Survey firms and water authorities chart lakes, reservoirs and slow rivers where a crewed boat is too big, too slow to launch or unsafe. They need an uncrewed survey boat that follows planned lines by itself, measures depth, avoids obstacles and sends back data and a picture. They buy it from an instrument supplier, who fits its own echo sounder and satellite antenna and services the boats, so units must come out with hand tools.

Two people carry the boat down a bank. It works in fresh water, in full sun, over weed and shallows. The pack is changed at the waterside. Anyone beside the boat must be able to stop it, and releasing the stop must not start it.

We expect 200 boats a year. The maker is a small-craft builder with laminating, plastics, woodworking, machining, sheet-metal and assembly shops, and has outside moulders, foundries, finishers, rubber converters and electronics firms.

| Need | Target or limit |
|---|---|
| Length × beam, over everything | at most 1,800 × 800 mm |
| Mass without payload | at most 45 kg |
| Payload, through the bottom | 15 kg; clear opening at least 140 mm |
| Draft with payload | at most 150 mm |
| Survey speed and time | 2 m/s for 5 h on one charge |
| Top speed | at least 4 m/s |
| Supply; drive power | 28.8 V lithium pack; 1,900 W electrical |
| Enclosure | IP67 |
| Radio reach | control 800 m, data 1.5 km |
| Echo sounder (given) | 80 mm across, 99 mm long, flange 92 × 4 mm; face in clear water |
| Satellite antenna (given) | 5/8-11 UNC, TNC |

# The design

## What the limits ask for

At the limits the loaded boat weighs 45 + 15 = 60 kg and may draw 150 mm. That draft leaves no room for anything below the keel.

Carrying is the hard load on the skin. I expect the mass centre about 860 mm from the bow, with grips near 510 mm and stern handles near 1,560 mm. The grips then take two thirds: 60 × 0.67 / 2 = 20 kg each. Doubled for a jerk that is 400 N, all that a 40 kg strap handle is rated for. Each stern handle sees 200 N.

Five hours from 1,440 Wh (28.8 V × 50 Ah) allows 288 W. Electronics take 1.3 A, or 37 W, which leaves 250 W for the drive at 2 m/s.

## Three hulls, no propeller below

| Choice | Option | Verdict |
|---|---|---|
| Hull | Catamaran | 60 l at 150 mm draft, 1.5 m long and 0.7 full, needs two hulls 190 mm wide. A 140 mm opening with its seat fills one, off centre. |
| | Monohull | Takes the well, but has half the roll stiffness below. |
| | **Centre hull, two sponsons** | Well on the centreline, stability outboard. |
| Drive | Propellers under the bottom | 130 mm plus a 64 mm propeller is 194 mm: too deep, and open to weed. |
| | **Two water jets** | Nothing under the keel; they also steer. |
| Skin | Glass or carbon laminate | Lighter, but at one hull per mould per day 200 a year fills the mould's year. |
| | Rotomoulded polyethylene | Bulkheads, coamings and well can't be bonded in reliably. |
| | **Thermoformed ASA** | Bonds well and bears sun; heavier than laminate. |

The centre hull's waterplane, about 1.4 × 0.35 m, gives 1.4 × 0.35³ / 12 = 0.0050 m⁴ in roll. Two sponsons, about 65 mm wide and 0.6 m long at the loaded waterline, stand 266 mm off centre and add 2 × 0.065 × 0.6 × 0.266² = 0.0055 m⁴.

## Keeping the jets under water

The shafts lie 68 mm above the keel and the impellers are 64 mm across, so their tops are at 100 mm. That is also the estimated light draft. A tunnel between the jets, 140 mm wide and 115 mm high, removes about 3 l of buoyancy at the stern to keep it down. Payload adds 15 l over roughly 0.5 m² of waterplane, or 30 mm.

## From motor to thrust

Each motor gives 1.1 N m at 7,500 rpm: 1.1 × 785 = 864 W. It turns the shaft directly through a jaw coupling. The 48 mm pitch advances 6 m/s. A 40 mm nozzle at 9 m/s passes 11.3 l/s and gives 11.3 × 9 = 102 N standing still, or 11.3 × 5 = 57 N at 4 m/s.

At 0.6 bar the impeller pushes forward with 0.06 × 3,217 mm² = 193 N. The shaft's shoulder passes this to two 608 bearings and a bore circlip; a shaft circlip holds it astern. Two lip seals run at 4.7 m/s on a chromed 12 mm land, and four drain holes lie between them and the bearings. A bush in the stator steadies the tail.

One jet at full thrust with the other idle gives 102 × 0.125 = 12.7 N m of yaw, so there is no rudder. Grate slots are 7 mm wide. The gap round the stator's hub in the nozzle is 11.4 mm. By itself it would let a slim finger reach the blades about 50 mm further in, where ISO 13857 asks for 100 mm. So each stator has a finger ring, cast on its vanes, which reaches 7 mm into the nozzle and leaves gaps of 7 mm to the hub and 6.2 mm to the nozzle's sloping wall. Its end is 40 mm from the blades, and for slots of up to 8 mm 20 mm is enough. Beside the ring 1,785 mm² stay open, more than the mouth's 1,257 mm². What the rings cost in thrust, ahead and astern, has to be tested, and so has whether they catch weed or grit that slips through the grate, whose slots are wider than the gap to the nozzle.

Only the transom locates a jet lengthwise. Four bosses on the duct pass through it, so the barrel's flange stops metal on metal while a sponge gasket seals. The base floats 0.75 mm round its screws on 1.5 mm of sealant.

Cooling water enters through sixteen 1.2 mm holes, with 3.7 times the area of a 2.5 mm hose barb. It cools controller and motor and leaves by a non-return outlet.

## Well, lids and masts

The bottom opening is 160 mm. The sounder hangs in an adapter with its face flush with the bottom, so no air stands below it. The adapter rests on the well's foot, so payload weight presses on the bottom and doesn't pull on screws.

The satellite antenna stands on a post over the well, on its 5/8-11 thread. Control has a 458 MHz whip; data and video have two rods at the stern, 540 mm high.

The hood's opening, 232 × 180 mm, passes the 166 mm square pack. Its ten screws are captive. The aft hatch opens over the motors. Its 0.7 kg, 112 mm from the hinges, needs 0.77 N m; two friction hinges give 1.6 N m.

## Pieces and how they are made

| Pieces | Material | Process and what it asks |
|---|---|---|
| Hull, deck, sponsons, hood, lids | ASA | Thermoformed and routed; sloping sides |
| Coamings, well rings | ABS | Routed from plate |
| Bulkheads, stringers, saddles | ABS | Cut from sheet |
| Intake duct and shoe | PA6-GF30 | Injection moulded, 400 of each; the duct is open below so that its bend can be cored, and the shoe closes it |
| Stator; impeller | A356; 316 | Investment cast, fits turned |
| Carrier, lantern, barrel | 6061-T6 | Turned, anodised |
| Shaft | 316 | Turned, ground, hard chromed |
| Nozzle, tail bush, sounder adapter | Acetal | Turned |
| Shelves, trays, box, backing plates | 5052-H32 | Laser cut, bent where needed |
| Grate | 316 | Laser cut |
| Pads, transom wedges | ASA | Printed; shapes follow the skin |
| Seals, gaskets | EPDM sponge | Cut from sheet, squeezed to a hard stop |

Motors, controllers, pack, radios, camera, antennas, hinges, latches and the fender profile are bought.

## Power to starboard, signals to port

Ahead of the aft bulkhead, each controller's plus runs close to its minus, and the power leads stay at least 0.2 m from the compass. Its error at full current is still to be tested. The stop button drops a self-holding relay, which cuts the contactor and precharge; only the start button sets it again. The eight plugs on the electronics box all have different pole counts.

## Building it, and getting back in

Sponsons are bonded under the hull; stringers, well and bulkheads go into it while it is open. The jets are built on the bench and bedded, and their barrels go in from astern. Shelves and harness follow, then the fitted-out deck is bonded on. The aft tray with its radios goes in before the deck; the other trays, the electronics box and the pack enter through the hood's opening.

For service the motor leaves by the aft hatch and the shaft draws out astern. With the pack out, the electronics box slides aft and lifts out after two screws.

## Check against the brief

| Target | Verdict |
|---|---|
| Length × beam | Met: about 1,610 × 701 mm of 1,800 × 800, over stern handles and fender |
| Mass | To be tested; estimated 38 kg, above the 33 kg aimed at |
| Payload and opening | Opening met, 160 mm against 140; 15 kg afloat to be tested |
| Draft | To be tested; estimated 130 mm |
| 2 m/s for 5 h | To be tested; 250 W available for the drive if the pack is emptied. Drag at 2 and 4 m/s must be worked out, and the pack sized to it |
| 4 m/s | To be tested; 114 N available, less what the finger rings take |
| Supply and drive power | Met: 2 × 33 A × 28.8 V = 1,900 W |
| IP67 | To be tested on the closed boat |
| Radio reach | To be tested over water |
| Sounder, antenna | Fits met: 80.3 mm bore, 5/8-11 stud, TNC; clear water under the face at speed to be tested |
| Carried by two | Open: the bow bearer takes 35 of 53 kg, against 25 kg in ISO 11228-1; ask the buyer whether pack and payload may travel apart |
| Stop from beside | To be tested: the button is 130 mm from the starboard side but 570 mm from port; if it can't be reached quickly from there, a second is needed |
| Planned lines, obstacles | To be tested; the sonars see only above water, and their range must cover a stopping distance not yet calculated |
| Full sun | ASA bears it; heat round pack and electronics is still to be calculated |

These weak spots stay open:

- Formed ASA costs a few kilograms against laminate.
- The impellers have no cover of water to spare at the light draft. If they draw air, the stern needs ballast.
- Astern thrust is only about 4 N by estimate. Whether it clears a grate is to be tested; if not, the impeller must change. The boat stops by its drag and avoids obstacles by turning.
- There is no bilge pump, only leak probes. The four side floats lift 4.6 kg and the bow foam about 3 kg, so floating when flooded is unproven. More foam must go in to carry a dense payload too.
- There is no anode, so the boat stays in fresh water.

design.py (build123d, millimetres) builds the pieces and their assembly, and ends with product, the parts list, where each made piece names the folder of its shop programs. Its other words: bodies: what moves as one, the first standing still; joins: how the copies of a body hold; joints: a tree, each at 0 in the pose drawn; after: joints that move first; holds_by: the pair that keeps a setting, or hand, or load; cables: drawn only; order: each copy with the way it comes from, and how far; show: about six seconds of the product at work; yearly: how many are made in a year; spec: the ratings, loads, sizes and flows of such a product; drives: what moves each axis; tools: tool points with their payload; balances: it walks, flies, swims or balances. Part 1 of 5:

FILE: design.py
"""Uncrewed survey boat: a decked trimaran with two electric water jets. The bow is at x = 0, port is -y, the keel is z = 0."""

import functools
import math

from build123d import *


# ---------------------------------------------------------------- sizes: the skin
WALL = 3
THIN_WALL = 2.5  # hood and hatches
GLUE = 0.2  # bond line
SHEER_Z = 205  # hull and deck meet here, inside the fender
DECK_X, DECK_Z, DECK_FALL = 760, 357, 2.7  # the deck's flat top: a point on it, and how it falls aft
TOP = Location((DECK_X, 0, DECK_Z), (0, DECK_FALL, 0))
ROOT, BLEND = 5, 6  # how far the rounds reach at a shell's flange and at its flat

# Lines of the shells: control points from bow to stern, on one side.
SHEER = [(10, 0), (18, 46), (58, 110), (138, 180), (282, 254), (460, 308), (720, 338), (1000, 336),
         (1300, 335), (1480, 333), (1545, 332), (1586, 331), (1586, 290), (1586, 200), (1586, 100), (1586, 0)]
# A row: foot x, y; knuckle x, y, z; edge of the flat x, y; the share of each leg that the knuckle's round takes.
DECK = [(68, 0, 136, 0, 332, 275, 0, .45), (74, 24, 140, 10, 330, 278, 6, .45), (106, 84, 172, 48, 316, 296, 24, .45),
        (172, 156, 236, 108, 308, 336, 64, .45), (300, 232, 336, 182, 320, 400, 130, .45), (465, 286, 480, 240, 336, 500, 162, .4),
        (720, 316, 720, 274, 338, 720, 178, .22), (1000, 314, 1000, 282, 324, 1000, 192, .16), (1300, 313, 1300, 289, 305, 1300, 222, .16),
        (1480, 311, 1476, 294, 296, 1466, 256, .2), (1540, 310, 1534, 295, 293, 1516, 260, .25), (1566, 309, 1560, 295, 292, 1538, 260, .3),
        (1566, 284, 1560, 270, 292, 1538, 240, .3), (1566, 220, 1560, 210, 292, 1538, 185, .3), (1566, 100, 1560, 95, 292, 1538, 85, .3),
        (1566, 0, 1560, 0, 292, 1538, 0, .3)]
TRANSOM_X, TRANSOM_FOOT_X, CHINE_Z = 1562, 1552, 10  # the transom at the flange and at the chine
HULL = [(62, 0, 112, 0, 16, 260, 0, .45), (68, 22, 118, 12, 16, 264, 8, .45), (98, 72, 148, 50, 22, 288, 26, .45),  # level at a draft of 100, 130 with its payload
        (165, 118, 205, 92, 26, 345, 52, .45), (294, 150, 318, 122, 28, 450, 78, .42), (465, 162, 475, 134, 32, 590, 92, .35),
        (720, 172, 720, 144, 36, 770, 106, .3), (1000, 190, 1000, 164, 32, 1000, 126, .3), (1300, 208, 1270, 197, CHINE_Z, 1240, 182, .3),
        (1480, 208, 1474, 197, CHINE_Z, 1470, 182, .3), (1538, 208, 1529, 197, CHINE_Z, 1522, 182, .3),
        *[(TRANSOM_X, foot, TRANSOM_FOOT_X, chine, CHINE_Z, 1540, flat, .3) for foot, chine, flat in ((208, 197, 182), (190, 182, 168), (120, 115, 108), (60, 58, 54), (0, 0, 0))]]
TUNNEL_X, TUNNEL_W, TUNNEL_H, TUNNEL_RAMP, TUNNEL_DRAFT, TUNNEL_R, TUNNEL_EDGE_R = 1290, 140, 115, 55, 4, 25, 8  # it sinks the stern, so that the jets stand in water
SPONSON_Y, SPONSON_KEEL, SPONSON_FLANGE, SPONSON_WALL = 266, 84, 10, 2
SPONSON = [(676, 0, 930, 0, 122, 1140, 0, .3), (679, 9, 932, 6, 122, 1142, 5, .3), (700, 26, 945, 18, 122, 1155, 9, .3), (770, 39, 985, 30, 120, 1190, 11, .3),
           (1000, 39, 1100, 33, 112, 1250, 12, .3), (1300, 39, 1310, 33, 106, 1370, 12, .3), (1480, 39, 1476, 33, 104, 1470, 12, .3),
           (1540, 39, 1534, 33, 104, 1520, 12, .3), (1559, 39, 1553, 33, 104, 1534, 12, .3), (1559, 20, 1553, 17, 104, 1534, 7, .3), (1559, 0, 1553, 0, 104, 1534, 0, .3)]
FENDER_D, FENDER_OUT, FENDER_LIP = 38, 14, 14  # its height, and how far it reaches outside and inside the flange's edge

# Hood, hatches and what stands on them: x from DECK_X along the deck's top, z from that top.
HOOD_Z, HOOD_GAP, HOOD_SKIRT = 19, 4, 20  # its flat; air under its rim; what the forming tool has beyond the rim
HOOD = [(-575, 0, -490, 0, 9, -350, 0, .45), (-575, 45, -488, 28, 3, -350, 30, .45), (-570, 105, -455, 72, -3, -350, 78, .45),  # the foot lies on the deck
        (-455, 160, -405, 128, 1, -335, 120, .45), (-310, 208, -300, 170, 6, -280, 124, .45), (-165, 234, -170, 182, 10, -180, 124, .45),
        (-105, 180, -108, 160, 13, -112, 124, .45), (-42, 122, -45, 120, 14, -52, 114, .45), (-2, 55, -20, 58, 14, -46, 60, .45), (2, 0, -18, 0, 14, -46, 0, .45)]
HOOD_SIDE = [(-566, 100), (-450, 150), (-310, 202), (-180, 218), (-108, 176), (-50, 118), (-12, 55), (-4, 0)]  # from the horn's tip round to the tail
HOOD_NOTCH = [(-462, 66), (-496, 0)]  # from the horn's tip in to the nose
HOOD_CORNER_R = 7
LENS, LENS_H, LENS_R = [(-500, 10), (-470, 62), (-549, 87), (-566, 50)], 6, 4  # a bow lamp's lens: corners, height, corner radius
WELL_X = 955  # well, sounder and post stand on one axis
COVER_Z, COVER_SIZE, COVER_RIM_R = 367, (314, 330), 70  # the well cover's level top; its rim
HATCH_X, HATCH_SIZE, HATCH_Z, HATCH_RIM_R = 470, (230, 340), 18, 45
LID_GAP, LID_SLOPE, LID_EDGE_R = 1, 6, 6  # air under a lid's rim; how far its side leans in; its top edge

DOME_X, DOME_D, DOME_H, DOME_RING_D, DOME_RING_H = -261, 104, 54, 134, 10.5
WHIP_AT, WHIP_H, WHIP_BASE_H, WHIP_COILS = (-190, 65), 670, 118, ((162, 204), (434, 466))
ROD_X, ROD_Y, ROD_D, ROD_H, FERRULE_H = 750, 230, 20, 540, 120
POST_D, POST_H, FOOT_D, FOOT_H = 25.4, 120, 84, 10
GNSS_D, GNSS_H, GNSS_BASE_D, GNSS_BASE_H = 146, 106, 118, 24
COAX_R, COAX_TURN = 98, -28  # where the antenna's cable enters the well cover: from the post, and turned to port, out of the hatch's swing
PUCK_AT, PUCK_D, PUCK_H = (-4, -205), 56, 22  # the compass
SONAR_AT, EYE_X = (-622, 29), -650
POD_D, POD_HOLE_D, POD_TOE, POD_SPAN, SONAR_L = 29.7, 30, 10, (-24, 16), 20  # a pod holds each sonar level, toed out; its ends from the deck's outside
POD_OUT, POD_THREAD, POD_BORE = [(POD_D, POD_SPAN[0], 1), (POD_D, POD_SPAN[1], .5)], 22, 21  # M22 x 1
POD_IN = [(POD_BORE, POD_SPAN[0]), (POD_BORE, POD_SPAN[1] - SONAR_L - 3), (POD_THREAD, POD_SPAN[1] - SONAR_L - 3), (POD_THREAD, POD_SPAN[1])]
GRIP_ENDS = ((-316, 215), (-178, 242))  # a side handle's two screws
GRIP_W, GRIP_T, GRIP_SLIDE, GRIP_POST_D = 18, 4, 16, 9  # its strap lies flat, and slides out of both caps to rise 31 over a hand
GRIP_CAP, GRIP_CAP_H, GRIP_CAP_WALL, GRIP_CAP_Z = (38, 22, 4), 7, 1.6, .4

# ---------------------------------------------------------------- sizes: structure
BULKHEAD_T, BOW_BULKHEAD_X, AFT_BULKHEAD_X, LIMBER_R = 3, 205, 1092, 12
BULKHEAD_GAP, BOND_W = 2, 8  # a bulkhead stands this far clear of hull and deck, in a bead of adhesive
BULKHEAD_FOOT_W, BOW_FOOT_Y = 12, 142  # its two feet stand on the wings, as the deck's flange does
PEG, PEG_HOLE_D = (6, 5), 8  # a peg under each foot of the aft bulkhead finds a hole in the wing, inside the sponson
ARCH_T, ARCH_W = 10, 8  # an arch on the aft bulkhead is its bonding flange under the deck
LOOM_Z = 260  # the harness passes the bulkheads at this height: power to starboard, and signals to port, under the compass
HAND_HOLE = (130, 72)  # in the bow bulkhead, for the sonars' leads and the tow eye's nut
AFT_GLANDS = [(y, LOOM_Z + z) for y in (150, 180) for z in (0, 29)] + [(-180, LOOM_Z), (-150, LOOM_Z)]  # y, z: minus and plus of each controller, signals, network
STRINGER_X, STRINGER_Y, STRINGER_T, STRINGER_Z = (440, 810), 70, 10, 36
STRINGER_HOLE, STRINGER_HOLE_Z, STRINGER_HOLE_PITCH = (40, 10), 16, 88
FOAM, FOAM_X, FOAM_Y = (385, 40, 75), (892, 1298), 260
BOW_FOAM_Z = 198
SEAL_W, SEAL_T, SEAL_GROOVE_W, SEAL_GROOVE_DEPTH, SEAL_OUT = 6, 6, 7.5, 4.1, 6.5  # sponge seals, squeezed by 32%; their middle from the opening
HOOD_OPENING_X, HOOD_OPENING, HOOD_COAMING_W = -198, (232, 180, 28), 22  # length, width, corner radius
HOOD_SCREWS = [(x, y) for x in (-85, 0, 85) for y in (-106, 106)] + [(x, y) for x in (-132, 132) for y in (-45, 45)]
FERRULE_D, FERRULE_FLANGE, FERRULE_L, CAPTIVE_THREAD = 6, (9, .8), 7.2, 6  # each hood screw is captive in a ferrule, into which its thread draws back
FERRULE_SEAT = (FERRULE_D + 1, FERRULE_L - THIN_WALL)  # the counterbore that pilots it, down to its insert
HATCH_OPENING_X, HATCH_OPENING, HATCH_COAMING_W = 462, (156, 280, 16), 16
STIFFENER, STIFFENER_T, STIFFENER_R, STIFFENER_WINDOW = (212, 322, 13), 1.9, 33, (100, 160, 20)  # a flanged pan under the hatch bears on the seal: inside length and width, height
STIFFENER_FLANGES = (130, 240)  # their lengths, at the sides and at the ends
HATCH_SEAT = HATCH_Z - THIN_WALL - STIFFENER_T
HINGE_X, HINGE_Y, HINGE_SIZE, HINGE_T, HINGE_D, HINGE_PITCH, HINGE_BARREL = 582, 100, 40, 5, 11, 25, 24.8
HINGE_BAR = (22, 250, 6)
HINGE_BAR_X = HINGE_X + 17
LATCH_X, LATCH_Y, LATCH_D, LATCH_REACH, LATCH_GRIP, CAM_T, CAM_RAMP = 406, 112, 22, 30, HATCH_Z + WALL, 3, 2.4
WELL_D, WELL_WALL, WELL_SHORT = 228.6, 3, 2.5  # the tube's sawn top stays under the sealing face
WELL_BOND, WELL_FLOAT, WELL_LEAD_IN = 1.2, 3, 1.5  # round the tube: adhesive in head and foot, air in the deck's hole; the chamfer of head and foot
WELL_SOCKET_Z, WELL_SOCKET_TURNS, WELL_SOCKET_THREADS, WELL_SOCKET_BACK = 290, (10, 28), (16, 12), 14  # the sounder's and the antenna's; they face the hood's opening, turned to port
PANEL_THREAD_L, TNC_D, TNC_PITCH, PLUG_THREAD_L, TNC_PLUG_L, M12_PLUG_L = 12, 11.1, 25.4 / 28, 8, 16, 28  # TNC is 7/16-28 UNEF, M12 is IEC 61076-2-101; a plug's length from its socket's mouth
ANTENNA_THREAD_L = 7  # just the tube's wall and a nut
WELL_HEAD_D, WELL_HEAD_BORE, WELL_HEAD_PCD, WELL_LOBE_R, WELL_SEAL_D = 260, WELL_D + 2 * WELL_BOND, 264, 9, 244
WELL_FOOT_D, WELL_FOOT_T, WELL_FOOT_PCD, MOON_D = WELL_D - 2 * (WELL_WALL + WELL_BOND), 12, 190, 160
WELL_PILOT_D, WELL_PILOT_PLAY = 168, .5  # the foot's spigot in the bottom's routed hole
WELL_SCREWS = 6
SOUNDER_D, SOUNDER_H, SOUNDER_FLANGE, SOUNDER_SCREW_Z = 80, 99, (92, 4), 27  # it hangs by its flange on the adapter's boss, its face flush with the bottom
ADAPTER_SEAT, ADAPTER_FLANGE, ADAPTER_H, ADAPTER_BOSS_D, ADAPTER_D = WALL + WELL_FOOT_T, 6, 33, 104, 203  # it lifts out past the well's sockets
ADAPTER_OUT = [(MOON_D - .6, 0, 1), (MOON_D - .6, ADAPTER_SEAT), (ADAPTER_D, ADAPTER_SEAT, .5), (ADAPTER_D, ADAPTER_SEAT + ADAPTER_FLANGE, .5),
               (ADAPTER_BOSS_D, ADAPTER_SEAT + ADAPTER_FLANGE), (ADAPTER_BOSS_D, ADAPTER_H, 1)]  # diameter, z, chamfer
ADAPTER_IN = [(SOUNDER_D + .3, 0), (SOUNDER_D + .3, ADAPTER_H, 1)]
FOOT_PCD, POST_THREAD, POST_TAP, POST_DRILLED = 50, 8, 14, (6.8, 18)  # the post's M8: depth; the tapping hole's diameter and depth
UNC_D, UNC_PITCH, UNC_L = 15.875, 25.4 / 11, 20  # 5/8-11 UNC, the stud of survey antennas
POST_RELIEF = (12.8, POST_H, POST_H + 4.15)  # diameter, from, to
POST_OUT = [(POST_D, 0), (POST_D, POST_H), (UNC_D, POST_H), (UNC_D, POST_H + UNC_L, 1.6)]
FOOT_OUT = [(FOOT_D, 0, .5), (FOOT_D, FOOT_H, 3)]
PLATE_T, POST_PLATE_D, CAMERA_PLATE_FRONT, WHIP_LOBE_R = 3.04, 170, 51, 21
ROD_PLATE, ROD_PLATE_HOLE = (44, 140, 8), (0, 52)
DOME_FLANGE_D, DOME_FLANGE_T, DOME_SEAL_T, DOME_PCD, DOME_HOLE_D, CAMERA_SCREW_Y = 112, 2, 2, 121, 96, 24
DOME_SEAL_D, DOME_SEAL_ROOM = 130, .7 * DOME_SEAL_T  # the ring's rim stops on the hood when the sponge seal is squeezed by 30%
DOME_REBATE, RING_TAP, RING_DRILLED = DOME_FLANGE_T + DOME_SEAL_ROOM, 6, 7.5
RING_OUT = [(DOME_RING_D, 0), (DOME_RING_D, DOME_RING_H, 1)]
RING_IN = [(DOME_SEAL_D + 1, 0), (DOME_SEAL_D + 1, DOME_SEAL_ROOM), (DOME_FLANGE_D + .6, DOME_SEAL_ROOM), (DOME_FLANGE_D + .6, DOME_REBATE), (DOME_D + 1, DOME_REBATE), (DOME_D + 1, DOME_RING_H)]
HANDLE_D, HANDLE_SPAN, HANDLE_REACH, HANDLE_R, HANDLE_Y, HANDLE_Z, HANDLE_TAP = 9.525, 120, 38, 15, 130, 246, 11
HANDLE_PLATE = (24, 150, 6)
PAD_W, PAD_DEPTH = 26, 9  # pads give the nuts of tow eye and grips a flat seat, this deep under the curved deck's outside
CONTROLS_Y, STOP_X, START_X, SWITCH_X, CHARGE_X, VENT_X = 222, -70, -10, 50, 110, 170
OUTLET_Y, OUTLET_Z, DRAIN_Z = 160, 170, 17

# ---------------------------------------------------------------- sizes: the jets. Along a jet, 0 is the duct's head and aft is positive.
JET_X, JET_Y, SHAFT_Z = 1305, 125, 68
RAKE = math.degrees(math.atan((TRANSOM_X - TRANSOM_FOOT_X) / (SHEER_Z - WALL - CHINE_Z)))


def transom_x(z):
    return TRANSOM_FOOT_X + (z - CHINE_Z) * math.tan(math.radians(RAKE))


IMPELLER_D, TIP_GAP, BLADES, BLADE_PITCH, BLADE_WRAP, BLADE_START = 64, .3, 3, 48, 110, 7.5
BLADE_ROOT_T, BLADE_TIP_T, BLADE_EDGE = 4.4, 2.6, .6  # thickness along the shaft; the share of it left at the edges
HUB_D, HUB_NOSE_D, HUB_NOSE, HUB_L, IMPELLER_AT = 24, 21, 4, 25, 203
PIN_D, PIN_L, PIN_AT, PIN_SLOT = 3, 14, 2, (17.4, 3.4, 3.8)  # drive pin; its slot's length, width and depth
PUMP_BORE = IMPELLER_D + 2 * TIP_GAP
WEDGE_T, WEDGE_SIZE, TRANSOM_HOLE_D, PUMP_PCD = 5, (98, 98, 18), 78, 89  # the barrel and the four bosses float 1 in the transom
GASKET_T, GASKET_ROOM = 5, 3.4  # sponge between the duct's flange and the transom: squeezed by 32%, or 25 to 39% if the wall is 0.35 off
PUMP_BOSS_D, BOSS_HOLE_D, FLANGE_INSERT_D, FLANGE_INSERT_HEAD = 12, 14, 6.4, (10, 1)  # the bosses pass transom and wedge, and the barrel's flange bears on their inserts' heads: no preload pulls on a knurl
BED_T, BED_W, BASE_FRONT, DUCT_FOOT_D = 1.5, 94, -8, 7.5  # four feet keep the bed of sealant under the duct's base this thick
DUCT_L = transom_x(SHAFT_Z) - (WALL + GASKET_ROOM) / math.cos(math.radians(RAKE)) - JET_X
DUCT_WALL, DUCT_WEB, DRAFT, CORE_DRAFT = 3, 2.4, 1, .6  # drafts in degrees
RAMP, RAMP_AT, RAMP_L = 32, 181, 230  # the intake rises at RAMP degrees and meets the shaft's axis at RAMP_AT
SHOE_T, SHOE_END = 2.5, 191.5  # the duct is open below, and the shoe is its floor
DUCT_W, DUCT_FLANGE_H, DUCT_PLATE_T, DUCT_RIB, DUCT_LUG = *WEDGE_SIZE[:2], 3.4, (9.6, 8.8), (13, 11.6)  # rib and lug: length and height
LUG_CORE, SOCKET_LEDGE = (23, 34.2), .7
DUCT_HEAD_D, DUCT_HEAD_L, SHAFT_TUBE_BORE, SHAFT_TUBE_L = 48, 13, 16.2, 120
TAP_AT, TAP_Z, TAP_BOSS_D, TAP_GROOVE_W = 229, 48, 12, 4.15  # cooling water is taken behind the blades, and a groove round the barrel leads it to the tap
SCREEN_HOLES, SCREEN_HOLE_D = 16, 1.2  # a ring of holes that the jet sweeps clean: it passes nothing half as wide as a barb's bore, and has 3.7 times its area
GRATE_AT, GRATE, GRATE_T, GRATE_SLOT, GRATE_SLOT_X, GRATE_SLOTS, GRATE_PITCH = 104.5, (197, 71, 8), 2.66, (116, 7), -22.5, 6, 10.5
RIB_X, RIB_PITCH = 92, 8.2  # the base's two ribs are cored by rows of holes, some of which take inserts
GRATE_SCREWS = [(x, k * RIB_PITCH) for x in (-RIB_X, RIB_X) for k in (-3, 3)]
DUCT_SCREWS, DUCT_FLOAT_D = [(GRATE_AT + x, y) for x in (-102, 102) for y in (-43.5, 43.5)], 4.5  # the base floats 0.75 round them: only the transom locates the jet
DUCT_NUT = (10, 10, 3)  # square, so that the rib beside it keeps it from turning
BARREL_AT, BARREL_D, BARREL_FLANGE_D, BARREL_FLANGE_T, STATOR_AT, STATOR_D = 204, 76, 100, 5, 232, 69
BARREL_SEAT = transom_x(SHAFT_Z) + WEDGE_T - JET_X - BARREL_AT
BARREL_L = BARREL_SEAT + BARREL_FLANGE_T
BARREL_NOSE, BARREL_NOSE_D = 3.5, 74  # a cone, as is its seat in the duct; the nose is stepped down, so that its O-ring passes the tap's hole untouched
BARREL_STEP = TAP_AT - BARREL_AT
BARREL_OUT = [(BARREL_NOSE_D, 0, BARREL_NOSE), (BARREL_NOSE_D, BARREL_STEP), (BARREL_D, BARREL_STEP), (BARREL_D, BARREL_SEAT), (BARREL_FLANGE_D, BARREL_SEAT, .5), (BARREL_FLANGE_D, BARREL_L, .5)]
BARREL_IN = [(PUMP_BORE, 0, .5), (PUMP_BORE, STATOR_AT - BARREL_AT), (STATOR_D, STATOR_AT - BARREL_AT), (STATOR_D, BARREL_L, .5)]
CORD, CORD_GROOVE_W, CORD_GROOVE_DEPTH, BARREL_GROOVES, SPIGOT_GROOVE = 2, 2.65, 1.5, (14, 32), 7  # O-rings; the middles of their grooves
KEY_W, KEY_DEPTH, KEY_OUT, KEY_L, KEY_T = 6.35, 4.5, 1.6, 2, 4.4  # the notch that clocks the stator, and its key
NOZZLE_D, NOZZLE_L, NOZZLE_PILOT, NOZZLE_FLANGE_T = 40, 35, 2, 5
NOZZLE_OUT = [(STATOR_D - .2, -NOZZLE_PILOT, .3), (STATOR_D - .2, 0), (BARREL_FLANGE_D, 0, .5), (BARREL_FLANGE_D, NOZZLE_FLANGE_T, .5), (72, NOZZLE_FLANGE_T),
              (NOZZLE_D + 6, NOZZLE_L - 4), (NOZZLE_D + 6, NOZZLE_L, .5)]
THROAT_AT, THROAT_GAP = 16, 11.4  # round the stator's hub: the mouth's area
NOZZLE_IN = [(PUMP_BORE, -NOZZLE_PILOT), (PUMP_BORE, 0), (HUB_D + 2 * THROAT_GAP, THROAT_AT), (NOZZLE_D, NOZZLE_L - 1), (NOZZLE_D, NOZZLE_L)]
STATOR_L = BARREL_AT + BARREL_L - NOZZLE_PILOT - STATOR_AT - .3  # with its end play
STATOR_FIT_D, STATOR_LIP_D, STATOR_LIP = STATOR_D - .14, STATOR_D - .6, STATOR_L - KEY_L - .6  # the ring is turned, with room for the barrel's hard coat; its lip with the key stays as cast
VANES, VANE_T, VANE_TURN, TAIL_CONE_L, NUT_ROOM = 5, 2.8, 16, 35, (17, 6)
BUSH_AT, BUSH_D, BUSH_BORE, BUSH_L, TAIL_HOLE_D = 10, 10, 6, 12, 3  # water leaves the bush by the tail
STATOR_END, BUSH_END, HOLLOW_END = STATOR_L + TAIL_CONE_L, BUSH_AT + BUSH_L, 44
FINGER_RING = (38, 42.4, STATOR_L - 6, STATOR_L + NOZZLE_PILOT + 7.5)  # bore, outside, from, to: its end leaves gaps of 7 to the hub and 6.2 to the nozzle, which keep fingers from the blades
STATOR_HUB_OUT = [(HUB_D, 0), (HUB_D, STATOR_L + NOZZLE_PILOT + THROAT_AT + 2), (HUB_D - 6, STATOR_END - 7), (8, STATOR_END)]
STATOR_HUB_IN = [(NUT_ROOM[0], 0), NUT_ROOM, (BUSH_D, BUSH_AT), (BUSH_D, BUSH_END), (BUSH_D - 1, BUSH_END), (BUSH_D - 1, HOLLOW_END), (TAIL_HOLE_D, HOLLOW_END), (TAIL_HOLE_D, STATOR_END)]
BUSH_OUT, BUSH_IN = [(BUSH_D + .09, 0, .3), (BUSH_D + .09, BUSH_L, .5)], [(BUSH_BORE, 0), (BUSH_BORE, BUSH_L)]  # knurled
JOURNAL_D = BUSH_BORE - .18  # pressing the bush in takes half of this play
SHAFT_D, SHAFT_BAR, SHAFT_FRONT, SHAFT_FLAT, FLAT_DEPTH = 8, 12.7, -37, 10, .5
LAND_D, LAND_END = 12, 17  # the seals' land is hard chromed, and its shoulder bears on the bearings: with its one clip off, the shaft draws out astern
BEARING_D, BEARING_W, BEARING_SEAT = 22, 7, -5  # two 608
SHOULDER_D, LAND_START = 10, BEARING_SEAT + 3  # between them a cone of 18 degrees leads the lips on to the land (ISO 6194-1: from 10 at most, 30 degrees at most)
NUT_AT, JOURNAL_AT, SHAFT_END = IMPELLER_AT + HUB_L, 239, 253
SHAFT_OUT = [(SHAFT_D, SHAFT_FRONT, .7), (SHAFT_D, BEARING_SEAT), (SHOULDER_D, BEARING_SEAT), (LAND_D, LAND_START), (LAND_D, LAND_END), (SHAFT_BAR, LAND_END + 2), (SHAFT_BAR, IMPELLER_AT), (SHAFT_D - .03, IMPELLER_AT),
             (SHAFT_D - .03, JOURNAL_AT - 1), (JOURNAL_D, JOURNAL_AT), (JOURNAL_D, SHAFT_END, .5)]
BEARING_FRONT = BEARING_SEAT - 2 * BEARING_W
CLIP_GROOVE_D, CLIP_GROOVE_W, CLIP_T = 7.6, .9, .8  # DIN 471, 8 mm
BORE_CLIP_GROOVE_D, BORE_CLIP_GROOVE_W, BORE_CLIP_T = 23, 1.1, 1  # DIN 472, 22 mm
LIP_SEAL_D, LIP_SEAL_W, LIP_SEAL_SEAT = 19, 5, 13
LEAK_ROOM_D, LEAK_HOLE_D, LEAK_HOLE_AT = 20, 3, -3  # what passes the seals runs off before it reaches the bearings
SPIGOT_D, SPIGOT_L, CARRIER_D, CARRIER_T, CARRIER_FRONT, CARRIER_HUB_D, CARRIER_PCD, PILOT_L = 26, 15, 82, 7, -22, 29, 37, 2
LANTERN_D, LANTERN_BORE, LANTERN_FLANGE_T, LANTERN_END_T, LANTERN_PCD = 54, 46, 5, 5, 72
KEY_HOLE_D, WEEP_D, WEEP_AT = 8, 4, -20  # a hexagon key reaches the coupling, and no finger; the lantern drains
SADDLE_AT, SADDLE_W, SADDLE_T = -66, 36, 10
MOTOR_AT, MOTOR_D, MOTOR_L, MOTOR_PCD, MOTOR_PILOT_D, MOTOR_SHAFT_L, JACKET_D, JACKET = -70, 56, 85, 30, 20, 21, 62, (-68, -16)  # face: four M4 on 30
CARRIER_OUT = [(CARRIER_HUB_D, CARRIER_FRONT, .5), (CARRIER_HUB_D, -CARRIER_T - PILOT_L), (LANTERN_BORE - .04, -CARRIER_T - PILOT_L, .5), (LANTERN_BORE - .04, -CARRIER_T),
               (CARRIER_D, -CARRIER_T, .5), (CARRIER_D, 0, .5), (SPIGOT_D - .1, 0), (SPIGOT_D - .1, SPIGOT_L, 1)]
CARRIER_IN = [(BEARING_D, CARRIER_FRONT, .5), (BEARING_D, BEARING_SEAT), (LEAK_ROOM_D, BEARING_SEAT), (LEAK_ROOM_D, 0), (LIP_SEAL_D, 2), (LIP_SEAL_D, LIP_SEAL_SEAT),
              (LAND_D + 2, LIP_SEAL_SEAT), (LAND_D + 2, SPIGOT_L)]
LANTERN_SEAT = -CARRIER_T - LANTERN_FLANGE_T
LANTERN_OUT = [(LANTERN_D, MOTOR_AT, 1), (LANTERN_D, LANTERN_SEAT), (CARRIER_D, LANTERN_SEAT, .5), (CARRIER_D, -CARRIER_T, .5)]
LANTERN_IN = [(MOTOR_PILOT_D, MOTOR_AT, .5), (MOTOR_PILOT_D, MOTOR_AT + LANTERN_END_T), (LANTERN_BORE, MOTOR_AT + LANTERN_END_T), (LANTERN_BORE, -CARRIER_T, .5)]
COUPLING_AT, COUPLING_D, COUPLING_HUB, COUPLING_JAW = -43, 25, 12, 10
COUPLING_SCREW = (COUPLING_JAW + COUPLING_HUB) / 2
COOLER_X, COOLER_Y, COOLER, COOLER_BORE, COOLER_TAP, ESC_H = 1205, 36, (80, 44.45, 12.7), 4.2, 7, 27
ESC_SCREWS = [(x, y) for x in (-35, 35) for y in (-16, 16)]

# ---------------------------------------------------------------- sizes: battery and electronics
BATTERY_X, BATTERY, BATTERY_R, BATTERY_PAD_T = 551, (166, 166, 240), 15, 5
TRAY, TRAY_T, TRAY_SCREWS = (BATTERY[0] + .8, BATTERY[1] + .8, 40), 1.9, [(x, y) for x in (-64, 64) for y in (-STRINGER_Y, STRINGER_Y)]
TRAY_WINDOW, PAD_WINDOW = (108, 60, 15), (108, 120, 15)  # the pack bears over the stringers
STRAP_X, STRAP_W, STRAP_T = 32, 25, 1.5
BATTERY_Z = STRINGER_Z + TRAY_T + BATTERY_PAD_T
BATTERY_TOP = BATTERY_Z + BATTERY[2]
PLUG_AT = (60, -10)
SHELF, SHELF_T, SHELF_FLANGE_L, MID_SHELF_X, AFT_SHELF_X = (116, 464, 17), 1.52, 310, 700, 1338  # bonded across the wings, with their edges bent down between them
# Three units ride on each tray. Its slots slide under two keyhole studs, and its screws lie under the hood's or the hatch's opening.
# It slides ahead to that opening with its leads on, the middle two into the battery's room; there a straight driver reaches every nut and lug, and it lifts out.
UNIT_TRAY, UNIT_TRAY_Y, UNIT_TRAY_SCREW_X, UNIT_TRAY_STUD_X = (108, 172, 4), 146, -46, 45
TRAY_BAYS, UNIT_STUD_X, BAY_WINDOW, SHELF_WINDOW = (-58, 0, 58), 44, (64, 40, 10), (56, 128, 10)
FUSE_BAY = (-36, 8)  # on the middle shelf itself, under the hood's opening
CLINCH_D, STUD_D = 5.4, 4  # the holes for a self-clinching nut M4 or a keyhole stud, and for a stud M4
SHELF_TOP = SHEER_Z + SHELF_T
TERMINAL_H = 8
SENSE_FUSE, SENSE_FUSE_AT, LUG = (24, 12, 12), -22, (14, 1.2)  # its holder; from the contactor's output stud to its middle; its ring lug
# The electronics box rides on a sled. With the battery out, its plugs off and two screws undone, it slides aft and lifts out through the hood's opening.
BOX_X, BOX, BOX_T, BOX_POSTS, BUFFER_H = 320, (154, 160, 71.52), 1.52, (68, 72), 15
LID = (BOX[0] + 2 * BOX_T, BOX[1] + 2 * BOX_T, 4)
FORE_SHELF, FORE_SHELF_T = [(-78, 158), (144, 186)], 1.9  # its corners on one side
FORE_SHELF_WINDOWS = [((36, 0), (130, 96, 15)), *[((34, y), (170, 40, 15)) for y in (-114, 114)]]
SLED_TONGUE, SLED_WINDOW, SLED_SCREWS, SLED_STUDS = (141, 44, 6), (100, 120, 15), [(134, y) for y in (-12, 12)], [(-62, y) for y in (-30, 30)]
KEYHOLE_NECK, KEYHOLE_HEAD = (2.4, 1.7), (4.5, 2.3)  # diameter, and height over the shelf
SLED_Z = SHEER_Z + FORE_SHELF_T
BOX_Z = SLED_Z + BOX_T + BUFFER_H
SOCKET_Y, SOCKET_Z, SOCKET_HOLE_D, SOCKET_BACK, PLUG_BACK = (22, 54), (30, 59), 16.2, -12, 40  # GX16 sockets in the box's aft wall; where their cups and their plugs end
SOCKETS = {"computer": (1, 0, 0), "supply": (1, 1, 0), "controls": (1, 0, 1), "lamps": (1, 1, 1),  # side, column, row
           "radios": (-1, 0, 0), "stern": (-1, 1, 0), "compass": (-1, 0, 1), "sonars": (-1, 1, 1)}
SOCKET_POLES = {"lamps": 2, "compass": 4, "supply": 5, "controls": 6, "computer": 7, "sonars": 8, "radios": 9, "stern": 10}  # no two alike, so a plug fits its own socket only
POLE_D, POLE_L, POLE_PCD, SOCKET_KEY_D = 1, 6, 7.6, 2
BOARD, BOARD_T, BOARD_X, BOARD_Y, BOARD_HOLES, STANDOFF_H = (100, 70, 3), 1.6, -12, 38, (45, 30), 8
BOARD_PLUG_X, LINK_AT = (36, 28), (12, 22)  # each socket's pigtail ends in a plug in line with it, by its row; the link between the boards
POWER_PLUGS, PILOT_PLUGS = [{"link": (LINK_AT[0], -side * LINK_AT[1]), **{name: (BOARD_PLUG_X[row], side * (SOCKET_Y[column] - BOARD_Y)) for name, (own, column, row) in SOCKETS.items() if own == side}}
                            for side in (1, -1)]
PROBES = [(772, 0), (1262, 0)]  # one on each side of the aft bulkhead

CLEAR = {3: 3.4, 4: 4.5, 5: 5.5, 6: 6.6, 8: 9, 12: 12.2, 16: 16.5, 22: 22.5}  # clearance holes
INSERT_L = {3: 5, 4: 8, 5: 8, 6: 8}  # heat-set inserts; their hole is the thread + 1
SUNK = 2.24  # a countersunk head, in diameters
ON_END = (Align.CENTER, Align.CENTER, Align.MIN)
HANGING = (Align.CENTER, Align.CENTER, Align.MAX)

# ---------------------------------------------------------------- fair shells
def flip(p):
    return Vector(p.X, -p.Y, p.Z)


def faired(rows, steps=3):
    """Points along one side of a closed, symmetric cubic B-spline that has these control rows."""
    across = lambda r: (r[0], -r[1], *r[2:])
    net, out = [across(rows[1]), *rows, across(rows[-2]), across(rows[-3])], []
    for k in range((len(rows) - 1) * steps + 1):
        i, t = k // steps, k % steps / steps
        weights = ((1 - t) ** 3, 3 * t**3 - 6 * t * t + 4, -3 * t**3 + 3 * t * t + 3 * t + 1, t**3)
        out.append(tuple(sum(w * v for w, v in zip(weights, column)) / 6 for column in zip(*net[i:i + 4])))
    return out


def headings(line):
    loop = [flip(line[2]), flip(line[1]), *line, flip(line[-2]), flip(line[-3])]
    return [((d - b) * 8 - (e - a)) / 12 for a, b, d, e in zip(loop, loop[1:], loop[3:], loop[4:])]


def outward(line, by):
    return [p + Vector(-t.Y, t.X, 0).normalized() * by for p, t in zip(line, headings(line))]


def ring(line):
    """The starboard and the port edge through a line of points."""
    ways = headings(line)
    return [Edge.make_spline([side(p) for p in line], [side(ways[0]), side(ways[-1])], parameters=list(range(len(line))), scale=False) for side in (Vector, flip)]


def strips(rim, foot, knuckle, flat, shares, root=ROOT, up=Vector(0, 0, 1)):
    """A shell's surface from rim to flat, as straight strips and the rounds between them. A strip is rows of (points, slopes)."""
    toward = lambda a, b, d: a + (b - a).normalized() * d
    mix = lambda a, b, t: a + (b - a) * t
    stations = []
    for e, f, k, t, share in zip(rim, foot, knuckle, flat, shares):
        end = t + ((t - k) - up * (t - k).dot(up)).normalized() * BLEND
        side = min((f - k).length, 2 * (t - k).length)
        stations.append([(e, e, e), *[(f, toward(f, e, root), toward(f, k, root))] * bool(root),
                         (k, toward(k, f, share * side), mix(k, t, share)), (t, toward(t, k, BLEND), end)])
    out = []
    for before, corner in zip(zip(*stations), list(zip(*stations))[1:]):
        out.append([([mix(p[2], q[1], t) for p, q in zip(before, corner)], [q[0] - p[0] for p, q in zip(before, corner)]) for t in (0, .5, 1)])
        out.append([([mix(mix(a, c, t), mix(c, b, t), t) for c, a, b in corner], [mix(c - a, b - c, t) for c, a, b in corner]) for t in (0, .25, .5, .75, 1)])
    return out


def lines(rim, rows, foot_z, flat_z, up=Vector(0, 0, 1)):
    """The strips of a flanged shell. rim: its control points, or the flange's width."""
    foot = [Vector(x, y, foot_z) for x, y in faired([r[0:2] for r in rows])]
    knuckle = faired([(*r[2:5], r[7]) for r in rows])
    flat = [Vector(x, y, flat_z(x)) for x, y in faired([r[5:7] for r in rows])]
    rim = [Vector(x, y, foot_z) for x, y in faired(rim)] if isinstance(rim, list) else outward(foot, rim)
    return strips(rim, foot, [Vector(*k[:3]) for k in knuckle], flat, [k[3] for k in knuckle], up=up)


def sunk(surface, depth):
    """The surface's points, moved down by depth along its normals."""
    return [[[p - v.cross(u).normalized() * depth for p, u, v in zip(line, headings(line), slopes)] for line, slopes in strip] for strip in surface]


def lofted(bands):
    faces = []
    for band in bands:
        rings, heights = [ring(line) for line in band], [p.Z for line in band for p in line]
        if max(heights) - min(heights) < 1e-6:
            inner, outer = sorted((Wire(rings[0]), Wire(rings[-1])), key=lambda w: w.length)
            faces.append(Face(outer, [inner]))
        else:
            faces += [face for side in zip(*rings) for face in Shell.make_loft([Wire([edge]) for edge in side]).faces()]
    return faces


def skin(surface, wall):
    """A shell of even wall under the surface (over it, if the wall is negative)."""
    outer, inner = sunk(surface, 0), sunk(surface, wall)
    flats = [Face(Wire(ring(side[-1][-1]))) for side in (outer, inner)]
    return Solid(Shell(lofted([*outer, *inner, [outer[0][0], inner[0][0]]]) + flats)).fix()


def plug(surface, depth, plate, margin=40):
    """All that a flanged shell encloses at that depth, standing on a plate of that thickness (downward if negative)."""
    bands = sunk(surface, depth)
    rim = bands[0][0]
    x0, x1, y, z = rim[0].X - margin, rim[-1].X + margin, max(p.Y for p in rim) + margin, rim[0].Z
    base = Solid.make_box(x1 - x0, 2 * y, abs(plate), Plane((x0, -y, min(z, z + plate))))
    face, *rest = sorted(base.faces(), key=lambda f: abs(f.center().Z - z))
    return Solid(Shell([*lofted(bands[1:]), Face(Wire(ring(bands[-1][-1]))), Face(face.outer_wire(), [Wire(ring(bands[1][0]))]), *rest])).fix()


def top_z(x):
    return DECK_Z - (x - DECK_X) * math.tan(math.radians(DECK_FALL))


@functools.cache
def deck_lines():
    return lines(SHEER, DECK, SHEER_Z + WALL, top_z, Plane(TOP).z_dir)


@functools.cache
def hull_lines():
    return lines(SHEER, HULL, SHEER_Z - WALL, lambda x: 0)


@functools.cache
def sponson_lines():
    return lines(SPONSON_FLANGE, SPONSON, SHEER_Z - WALL - SPONSON_WALL, lambda x: SPONSON_KEEL)


@functools.cache
def deck_body(depth=0):
    return plug(deck_lines(), depth, -300)


@functools.cache
def hull_body(depth=0):
    return plug(hull_lines(), -depth, 300)


def tunnel_body(depth=0):
    """The tunnel between the jets, grown by depth, with a flange under the bottom and behind the transom into which it is rounded."""
    ramp, draft, end, stern = math.radians(TUNNEL_RAMP), math.radians(TUNNEL_DRAFT), TRANSOM_X + 20, lambda z: transom_x(z) + .5 - depth
    top, low = TUNNEL_H + depth, -10
    with BuildPart() as body:
        with BuildSketch(Plane.XZ):
            Polygon(*[(TUNNEL_X + z / math.tan(ramp) - depth / math.sin(ramp), z) for z in (top, low)], (end, low), (end, top), align=None)
        extrude(amount=TUNNEL_W, both=True)
        with BuildSketch(Plane.YZ):
            Polygon(*[(side * (TUNNEL_W / 2 - z * math.tan(draft) + depth / math.cos(draft)), z) for side, z in ((-1, top), (-1, low), (1, low), (1, top))], align=None)
        extrude(amount=end, mode=Mode.INTERSECT)
        fillet([e for e in body.edges() if e.center().Z > 0 and e.center().X < end - 1], TUNNEL_R + depth)
        with BuildSketch(Plane.XZ) as flange:
            Polygon((TUNNEL_X - 20, depth - .5), (TUNNEL_X - 20, low), (end, low), (end, top + 20), *[(stern(z), z) for z in (top + 20, depth - .5)], align=None)
            fillet(flange.vertices().sort_by_distance((stern(0), depth))[0], 14 - depth)
        extrude(amount=TUNNEL_W / 2 + 15, both=True)
        fillet([e for e in body.edges(Select.NEW) if low + 1 < e.center().Z and e.center().X < end - 1], TUNNEL_EDGE_R - depth)
    return body.part


@functools.cache
def on_deck(x, y):
    """The place on the deck's outside under (x, y) of its top, with z along the normal and x aft."""
    top = Plane(TOP)
    point, normal = deck_body().find_intersection_points(Axis(top.from_local_coords((x, y, 50)), -top.z_dir))[0]
    return Plane(point, x_dir=top.x_dir - normal * top.x_dir.dot(normal), z_dir=normal).location


@functools.cache
def hood_lines():
    top, knuckles = Plane(TOP), faired([(*r[2:5], r[7]) for r in HOOD])
    foot = [top.to_local_coords(on_deck(x, y).position) + Vector(0, 0, HOOD_GAP + THIN_WALL + 1) for x, y in faired([r[0:2] for r in HOOD])]
    knuckle = [Vector(*k[:3]) for k in knuckles]
    rim = [f + (f - k).normalized() * HOOD_SKIRT for f, k in zip(foot, knuckle)]
    return strips(rim, foot, knuckle, [Vector(x, y, HOOD_Z) for x, y in faired([r[5:7] for r in HOOD])], [k[3] for k in knuckles], root=0)


def lid_body(size, radius, height, edge, depth=0, below=0, fall=0):
    """A lid's body from its rim on z = 0 up to its top, less depth. fall: the top's angle to the rim."""
    lean = LID_SLOPE / height
    with BuildPart() as body:
        for z in (-below, 2 * height):
            inset = z * lean + depth * math.hypot(1, lean)
            with BuildSketch(Plane.XY.offset(z)):
                RectangleRounded(size[0] - 2 * inset, size[1] - 2 * inset, radius - inset)
        loft(ruled=True)
        split(bisect_by=Plane(Location((0, 0, height), (0, -fall, 0))).offset(-depth), keep=Keep.BOTTOM)
        fillet(body.faces().sort_by(Axis.Z)[-1].edges(), edge - depth)
    return body.part


def seated(place, radius):
    """Where a nut of that radius bears on the deck's inside, under a place on its outside."""
    face = Plane(place)
    rays = [Axis(face.from_local_coords((x, y, 5)), -face.z_dir) for x, y in on_circle(2 * radius, 12)]
    depth = min(face.to_local_coords(deck_body(WALL).find_intersection_points(ray)[0][0]).Z for ray in rays)
    return place * Pos(0, 0, depth) * OVER


def cross_section(body, plane):
    with BuildSketch() as cut:
        add([plane.to_local_coords(face) for face in body.intersect(Face.make_rect(4000, 4000, plane)).faces()])
    return cut.sketch


# ---------------------------------------------------------------- common features
OVER = Rot(180, 0, 0)
AFT, FORWARD = Rot(0, 90, 0), Rot(0, -90, 0)


def on_circle(diameter, count, start=0):
    return [(diameter / 2 * math.cos(a), diameter / 2 * math.sin(a)) for a in (math.radians(start + 360 * k / count) for k in range(count))]


def four(x, y):
    return [(i * x, j * y) for i in (-1, 1) for j in (-1, 1)]


def grown(size, by):
    return size[0] + 2 * by, size[1] + 2 * by, size[2] + by


def chamfered(contour):
    """A turned contour's corners (diameter, z), with its chamfers drawn; it begins and ends on a face."""
    way = 1 if contour[-1][1] > contour[0][1] else -1
    out = []
    for k, (d, z, *size) in enumerate(contour):
        if not size:
            out.append((d, z))
            continue
        before, after = contour[k - 1] if k else None, contour[k + 1] if k + 1 < len(contour) else None
        for near, along in ((before, -way), (after, way)):
            out.append((d, z + along * size[0]) if near and near[1] != z else (d + math.copysign(2 * size[0], near[0] - d), z) if near else (None, z))
    return out


def contours(outside, inside=None):
    """The outside and the inside of a turned piece, both from its lower end up."""
    def drawn(contour, side):
        points = chamfered(contour)
        ends = [(0, contour[0]), (-1, contour[-1])]
        for k, corner in ends:
            if points[k][0] is None:
                points[k] = (corner[0] + side * 2 * corner[2], corner[1])
        return points

    return drawn(outside, -1), drawn(inside, 1) if inside else [(0, outside[0][1]), (0, outside[-1][1])]


def turned(outside, inside=None):
    outer, inner = contours(outside, inside)
    with BuildPart() as body:
        with BuildSketch(Plane.XZ):
            Polygon(*[(d / 2, z) for d, z in outer + inner[::-1]], align=None)
        revolve(axis=Axis.Z)
    return body.part


def collar(inner, outer, z0, z1):
    return turned([(outer, z0), (outer, z1)], [(inner, z0), (inner, z1)])


def hexagon(across, z0, z1):
    with BuildPart() as body:
        with BuildSketch(Plane.XY.offset(z0)):
            RegularPolygon(across / 2, 6, major_radius=False)
        extrude(amount=z1 - z0)
    return body.part


def band(size, inner, outer):
    """A flat ring between two offsets of a rounded rectangle."""
    with BuildSketch() as flat:
        RectangleRounded(*grown(size, outer))
        RectangleRounded(*grown(size, inner), mode=Mode.SUBTRACT)
    return flat.sketch


def plate(size, thickness, holes=(), hole_d=0):
    with BuildPart() as body:
        with BuildSketch():
            RectangleRounded(*size)
            if holes:
                with Locations(*holes):
                    Circle(hole_d / 2, mode=Mode.SUBTRACT)
        extrude(amount=thickness)
    return body.part


def bend_radius(t):
    return round(1.25 * t * 2 + .49) / 2


def pan(size, t, sides=True, widths=None):
    """Bent sheet on z = 0: inside length and width, outside height. Its ends are bent up, and with sides all four edges, with relieved corners or in these widths."""
    r = bend_radius(t)
    widths = widths or [width - 2 * (r + t) * sides for width in size[1::-1]]
    with BuildPart() as body:
        for plane, span, width in list(zip((Plane.XZ, Plane.YZ), size, widths))[:1 + sides]:
            with BuildSketch(plane):
                RectangleRounded(span + 2 * t, 3 * size[2], r + t, align=(Align.CENTER, Align.MIN))
                with Locations((0, t)):
                    RectangleRounded(span, 3 * size[2], r, align=(Align.CENTER, Align.MIN), mode=Mode.SUBTRACT)
                Rectangle(2 * span, 2 * size[2], mode=Mode.INTERSECT)
            extrude(amount=width / 2, both=True)
    return body.part


# ---------------------------------------------------------------- places
SIDES = (-1, 1)  # port, starboard
JETS = [Pos(JET_X, side * JET_Y, SHAFT_Z) for side in SIDES]
SHAFTS = [jet * AFT for jet in JETS]  # z runs aft along the shaft, and -x points up
COOLERS = [Pos(COOLER_X, side * COOLER_Y, WALL) for side in SIDES]
WELL = Pos(WELL_X, 0, 0)
WELL_TOP = COVER_Z - THIN_WALL
COVER_ORIGIN = TOP * Pos((WELL_X - DECK_X) / math.cos(math.radians(DECK_FALL)), 0, LID_GAP)
COVER_H = (COVER_Z - COVER_ORIGIN.position.Z) / math.cos(math.radians(DECK_FALL))
DOME = TOP * Pos(DOME_X, 0, HOOD_Z)
BOX_PLACE = Pos(BOX_X, 0, BOX_Z)
PILOT_BOARD, POWER_BOARD = [BOX_PLACE * Pos(BOARD_X, side * BOARD_Y, STANDOFF_H) for side in SIDES]
BOX_STANDOFFS = [(BOARD_X + x, side * BOARD_Y + y) for side in SIDES for x, y in four(*BOARD_HOLES)]
SOCKET_PLACES = {name: Pos(BOX[0] / 2, side * SOCKET_Y[column], SOCKET_Z[row]) * AFT for name, (side, column, row) in SOCKETS.items()}
WELL_SOCKETS = [Rot(0, 0, turn) * Pos(-WELL_D / 2, 0, WELL_SOCKET_Z) * FORWARD for turn in WELL_SOCKET_TURNS]
WELL_HEAD_SEAT = Location((0, 0, top_z(WELL_X) - WELL_TOP), (0, DECK_FALL, 0))  # the deck's top, from the head's level face
PEG_HOLES = [(AFT_BULKHEAD_X + BULKHEAD_T / 2, side * SPONSON_Y, SHEER_Z - WALL) for side in SIDES]
COAX_AT = on_circle(2 * COAX_R, 1, COAX_TURN)[0]

LEAF_SCREWS = [side * HINGE_Y + k * HINGE_PITCH / 2 for side in SIDES for k in SIDES]
PUMP_SCREWS, CARRIER_SCREWS, LANTERN_SCREWS, MOTOR_SCREWS = [on_circle(d, 4, 45) for d in (PUMP_PCD, CARRIER_PCD, LANTERN_PCD, MOTOR_PCD)]
DOME_SCREWS, FOOT_SCREWS = on_circle(DOME_PCD, 4, 45), on_circle(FOOT_PCD, 4, 45)
WELL_HEAD_SCREWS, WELL_FOOT_SCREWS = on_circle(WELL_HEAD_PCD, WELL_SCREWS, 30), on_circle(WELL_FOOT_PCD, WELL_SCREWS, 30 + sum(WELL_SOCKET_TURNS) / 2)  # none under a socket
SOUNDER_CLAMPS = [Rot(0, 0, 120 * k) * Pos(ADAPTER_BOSS_D / 2, 0, SOUNDER_SCREW_Z) * AFT for k in range(3)]
LENS_MIDDLE = [sum(c) / len(LENS) for c in zip(*LENS)]
STERN_RAKE = math.degrees(math.atan((DECK[-1][0] - DECK[-1][2]) / (DECK[-1][4] - SHEER_Z - WALL)))
HANDLES = [Pos(DECK[-1][0] - (HANDLE_Z - SHEER_Z - WALL) * math.tan(math.radians(STERN_RAKE)), side * HANDLE_Y, HANDLE_Z) * Rot(0, 90 - STERN_RAKE, 0) for side in SIDES]
HANDLE_FEET = [(0, side * HANDLE_SPAN / 2) for side in SIDES]
RODS = [TOP * Pos(ROD_X, side * ROD_Y) for side in SIDES]
LANTERN_HOLES = [*[(Pos(-LANTERN_D / 2, 0, COUPLING_AT + way * COUPLING_SCREW) * FORWARD, KEY_HOLE_D) for way in SIDES], (Pos(LANTERN_D / 2, 0, WEEP_AT) * AFT, WEEP_D)]
LEAK_HOLES = [Rot(0, 0, 90 * k) * Pos(CARRIER_D / 2, 0, LEAK_HOLE_AT) * AFT for k in range(4)]  # one points down, however the carrier is turned
SCREEN = [Rot(0, 0, 360 * (k + .5) / SCREEN_HOLES) * Pos(BARREL_D / 2, 0, BARREL_STEP) * AFT for k in range(SCREEN_HOLES)]


def on_transom(y, z):
    return Pos(transom_x(z), y, z) * Rot(0, 90 + RAKE, 0)


DRAIN = Pos(TUNNEL_X + DRAIN_Z / math.tan(math.radians(TUNNEL_RAMP)), 0, DRAIN_Z) * Rot(0, 180 - TUNNEL_RAMP, 0)


def in_bulkhead(x, glands):
    return [Pos(x + BULKHEAD_T, y, z) * AFT for y, z in glands]


def lamp_place(side):
    return on_deck(LENS_MIDDLE[0], side * LENS_MIDDLE[1])


def sonar_place(side):
    """Where a pod's axis meets the deck's outside, with z along the beam."""
    return Pos(on_deck(SONAR_AT[0], side * SONAR_AT[1]).position) * Rot(0, 0, -side * POD_TOE) * FORWARD


def grip_feet(side):
    return [on_deck(x, side * y) for x, y in GRIP_ENDS]


def grip_place(side):
    a, b = [Plane(foot) for foot in grip_feet(side)]
    along, up = (b.origin - a.origin).normalized(), a.z_dir + b.z_dir
    return Plane((a.origin + b.origin) / 2, x_dir=along, z_dir=up - along * up.dot(along)).location


GRIP_SPAN = (grip_feet(1)[1].position - grip_feet(1)[0].position).length
GRIP_SCREWS = [grip_place(side) * Pos(end * GRIP_SPAN / 2, 0) for side in SIDES for end in SIDES]


def deck_holes():
    """Each drilled hole of the deck: its place on the outside, and its diameter."""
    holes = [(on_deck(x, CONTROLS_Y), CLEAR[22]) for x in (STOP_X, START_X, SWITCH_X, CHARGE_X)] + [(on_deck(VENT_X, CONTROLS_Y), CLEAR[16]), (on_deck(*PUCK_AT), CLEAR[16]), (on_deck(EYE_X, 0), CLEAR[6])]
    for side, rod, handle in zip(SIDES, RODS, HANDLES):
        holes += [(rod, CLEAR[16]), (lamp_place(side), CLEAR[12]), *[(handle * Pos(*p), CLEAR[5]) for p in HANDLE_FEET]]
    return holes + [(place, CLEAR[5]) for place in GRIP_SCREWS]


def transom_holes():
    holes = [(on_transom(side * OUTLET_Y, OUTLET_Z), CLEAR[12]) for side in SIDES] + [(DRAIN, CLEAR[16])]
    for shaft in SHAFTS:
        face = shaft * Pos(0, 0, transom_x(SHAFT_Z) - JET_X + 3)
        holes += [*[(face * Pos(*p), BOSS_HOLE_D) for p in PUMP_SCREWS], (face, TRANSOM_HOLE_D)]
    return holes


def cover_holes():
    """In the well cover's own frame."""
    level = COVER_ORIGIN.inverse() * WELL * Pos(0, 0, COVER_Z)
    return [(level * Pos(*p), d) for spots, d in ((WELL_HEAD_SCREWS, CLEAR[6]), (FOOT_SCREWS, CLEAR[5]), ([COAX_AT], CLEAR[12])) for p in spots]


HOOD_HOLES = [*[((HOOD_OPENING_X + x, y), FERRULE_D + .1) for x, y in HOOD_SCREWS], *[((DOME_X + x, y), CLEAR[3]) for x, y in DOME_SCREWS], (WHIP_AT, CLEAR[16]), ((DOME_X, 0), DOME_HOLE_D)]
HATCH_HOLES = [*[((HINGE_X - HINGE_PITCH / 2 - HATCH_X, y), CLEAR[4]) for y in LEAF_SCREWS], *[((LATCH_X - HATCH_X, side * LATCH_Y), CLEAR[LATCH_D]) for side in SIDES]]


# ---------------------------------------------------------------- shells
def hull_openings():
    with BuildSketch() as openings:
        with Locations((WELL_X, 0)):
            Circle(WELL_PILOT_D / 2 + WELL_PILOT_PLAY)
        with Locations(*[(JET_X + GRATE_AT, side * JET_Y) for side in SIDES]):
            RectangleRounded(*grown(GRATE, .5))
    return openings.sketch


def make_hull():
    with BuildPart() as hull:
        add(skin(hull_lines(), -WALL))
        add(tunnel_body(WALL) & hull_body(WALL / 2))
        add(tunnel_body(), mode=Mode.SUBTRACT)
        extrude(hull_openings(), amount=2 * WALL, both=True, mode=Mode.SUBTRACT)
        with Locations(*[Pos(JET_X + x, side * JET_Y + y) * OVER for side in SIDES for x, y in DUCT_SCREWS]):
            CounterSinkHole(CLEAR[3] / 2, SUNK * 3 / 2, 2 * WALL, 90)
        add([place * turned([(d, -12), (d, 2)]) for place, d in transom_holes()], mode=Mode.SUBTRACT)
        with Locations(*PEG_HOLES):
            Cylinder(PEG_HOLE_D / 2, 4 * WALL, mode=Mode.SUBTRACT)
    return hull.part


def make_sponson():
    with BuildPart() as sponson:
        add(skin(sponson_lines(), -SPONSON_WALL))
    return sponson.part


def deck_openings():
    with BuildSketch() as openings:
        for x, size in ((HOOD_OPENING_X, HOOD_OPENING), (HATCH_OPENING_X, HATCH_OPENING)):
            with Locations(((TOP * Pos(x, 0)).position.X, 0)):
                RectangleRounded(*size)
        with Locations((WELL_X, 0)):
            Circle(WELL_D / 2 + WELL_FLOAT)
    return openings.sketch


def make_deck():
    with BuildPart() as deck:
        add(skin(deck_lines(), WALL))
        extrude(deck_openings(), amount=2 * DECK_Z, mode=Mode.SUBTRACT)
        add([place * turned([(d, -9), (d, 2)]) for place, d in deck_holes()], mode=Mode.SUBTRACT)
        add([sonar_place(side) * turned([(POD_HOLE_D, z) for z in POD_SPAN]) for side in SIDES], mode=Mode.SUBTRACT)
    return deck.part


def hood_outline():
    with BuildSketch() as outline:
        with BuildLine():
            Spline(*HOOD_SIDE, *[(x, -y) for x, y in HOOD_SIDE[-2::-1]])
            Polyline(HOOD_SIDE[0], *HOOD_NOTCH, *[(x, -y) for x, y in (HOOD_NOTCH[0], HOOD_SIDE[0])])
        make_face()
        fillet([v for v in outline.vertices() if v.X > HOOD_SIDE[0][0] + 1], HOOD_CORNER_R)
        fillet(outline.vertices().group_by(Axis.X)[0], 2)
    return outline.sketch


def make_hood():
    with BuildPart() as hood:
        add(skin(hood_lines(), THIN_WALL))
        extrude(hood_outline(), amount=150, both=True, mode=Mode.INTERSECT)
        add([Pos(*p, HOOD_Z) * turned([(d, -6), (d, 2)]) for p, d in HOOD_HOLES], mode=Mode.SUBTRACT)
    return hood.part


def cover_body(depth=0, below=0):
    return lid_body(COVER_SIZE, COVER_RIM_R, COVER_H, LID_EDGE_R, depth, below, DECK_FALL)


def make_well_cover():
    with BuildPart() as cover:
        add(cover_body())
        add(cover_body(THIN_WALL, 1), mode=Mode.SUBTRACT)
        add([place * turned([(d, -6), (d, 2)]) for place, d in cover_holes()], mode=Mode.SUBTRACT)
    return cover.part


def hatch_body(depth=0, below=0):
    return lid_body(HATCH_SIZE, HATCH_RIM_R, HATCH_Z - LID_GAP, LID_EDGE_R, depth, below)


def make_aft_hatch():
    with BuildPart() as hatch:
        add(hatch_body())
        add(hatch_body(THIN_WALL, 1), mode=Mode.SUBTRACT)
        add([Pos(*p, HATCH_Z - LID_GAP) * turned([(d, -4), (d, 2)]) for p, d in HATCH_HOLES], mode=Mode.SUBTRACT)
    return hatch.part


def stiffener_flat():
    """What stays flat of the hatch's stiffener."""
    r = bend_radius(STIFFENER_T)
    with BuildSketch() as flat:
        RectangleRounded(STIFFENER[0] - 2 * r - 2, STIFFENER[1] - 2 * r - 2, STIFFENER_R)
    return flat.sketch


def make_hatch_stiffener():  # it lies on its back
    with BuildPart() as stiffener:
        add(pan(STIFFENER, STIFFENER_T, widths=STIFFENER_FLANGES[::-1]))
        extrude(stiffener_flat(), amount=STIFFENER_T)
        with BuildSketch():
            RectangleRounded(*STIFFENER_WINDOW)
            for spot, d in HATCH_HOLES:
                with Locations(spot):
                    Circle(d / 2)
        extrude(amount=STIFFENER_T, mode=Mode.SUBTRACT)
    return stiffener.part


def make_sonar_pod():
    return turned(POD_OUT, POD_IN)


def make_fender():
    """A round rubber profile whose slot grips both flanges."""
    sheer, r = [Vector(x, y, SHEER_Z) for x, y in faired(SHEER)], FENDER_D / 2
    line = lambda out, z: [p + Vector(0, 0, z) for p in outward(sheer, out)]
    reach = math.acos((r - FENDER_OUT - FENDER_LIP) / r)
    arc = [(FENDER_OUT - r + r * math.cos(a), r * math.sin(a)) for a in (reach * (k / 6 - 1) for k in range(13))]
    back = [arc[-1], (-FENDER_LIP, WALL), (GLUE, WALL), (GLUE, -WALL), (-FENDER_LIP, -WALL), arc[0]]
    with BuildPart() as fender:
        add(Solid(Shell(lofted([[line(*p) for p in arc], *[[line(*a), line(*b)] for a, b in zip(back, back[1:])]]))).fix())
    return fender.part
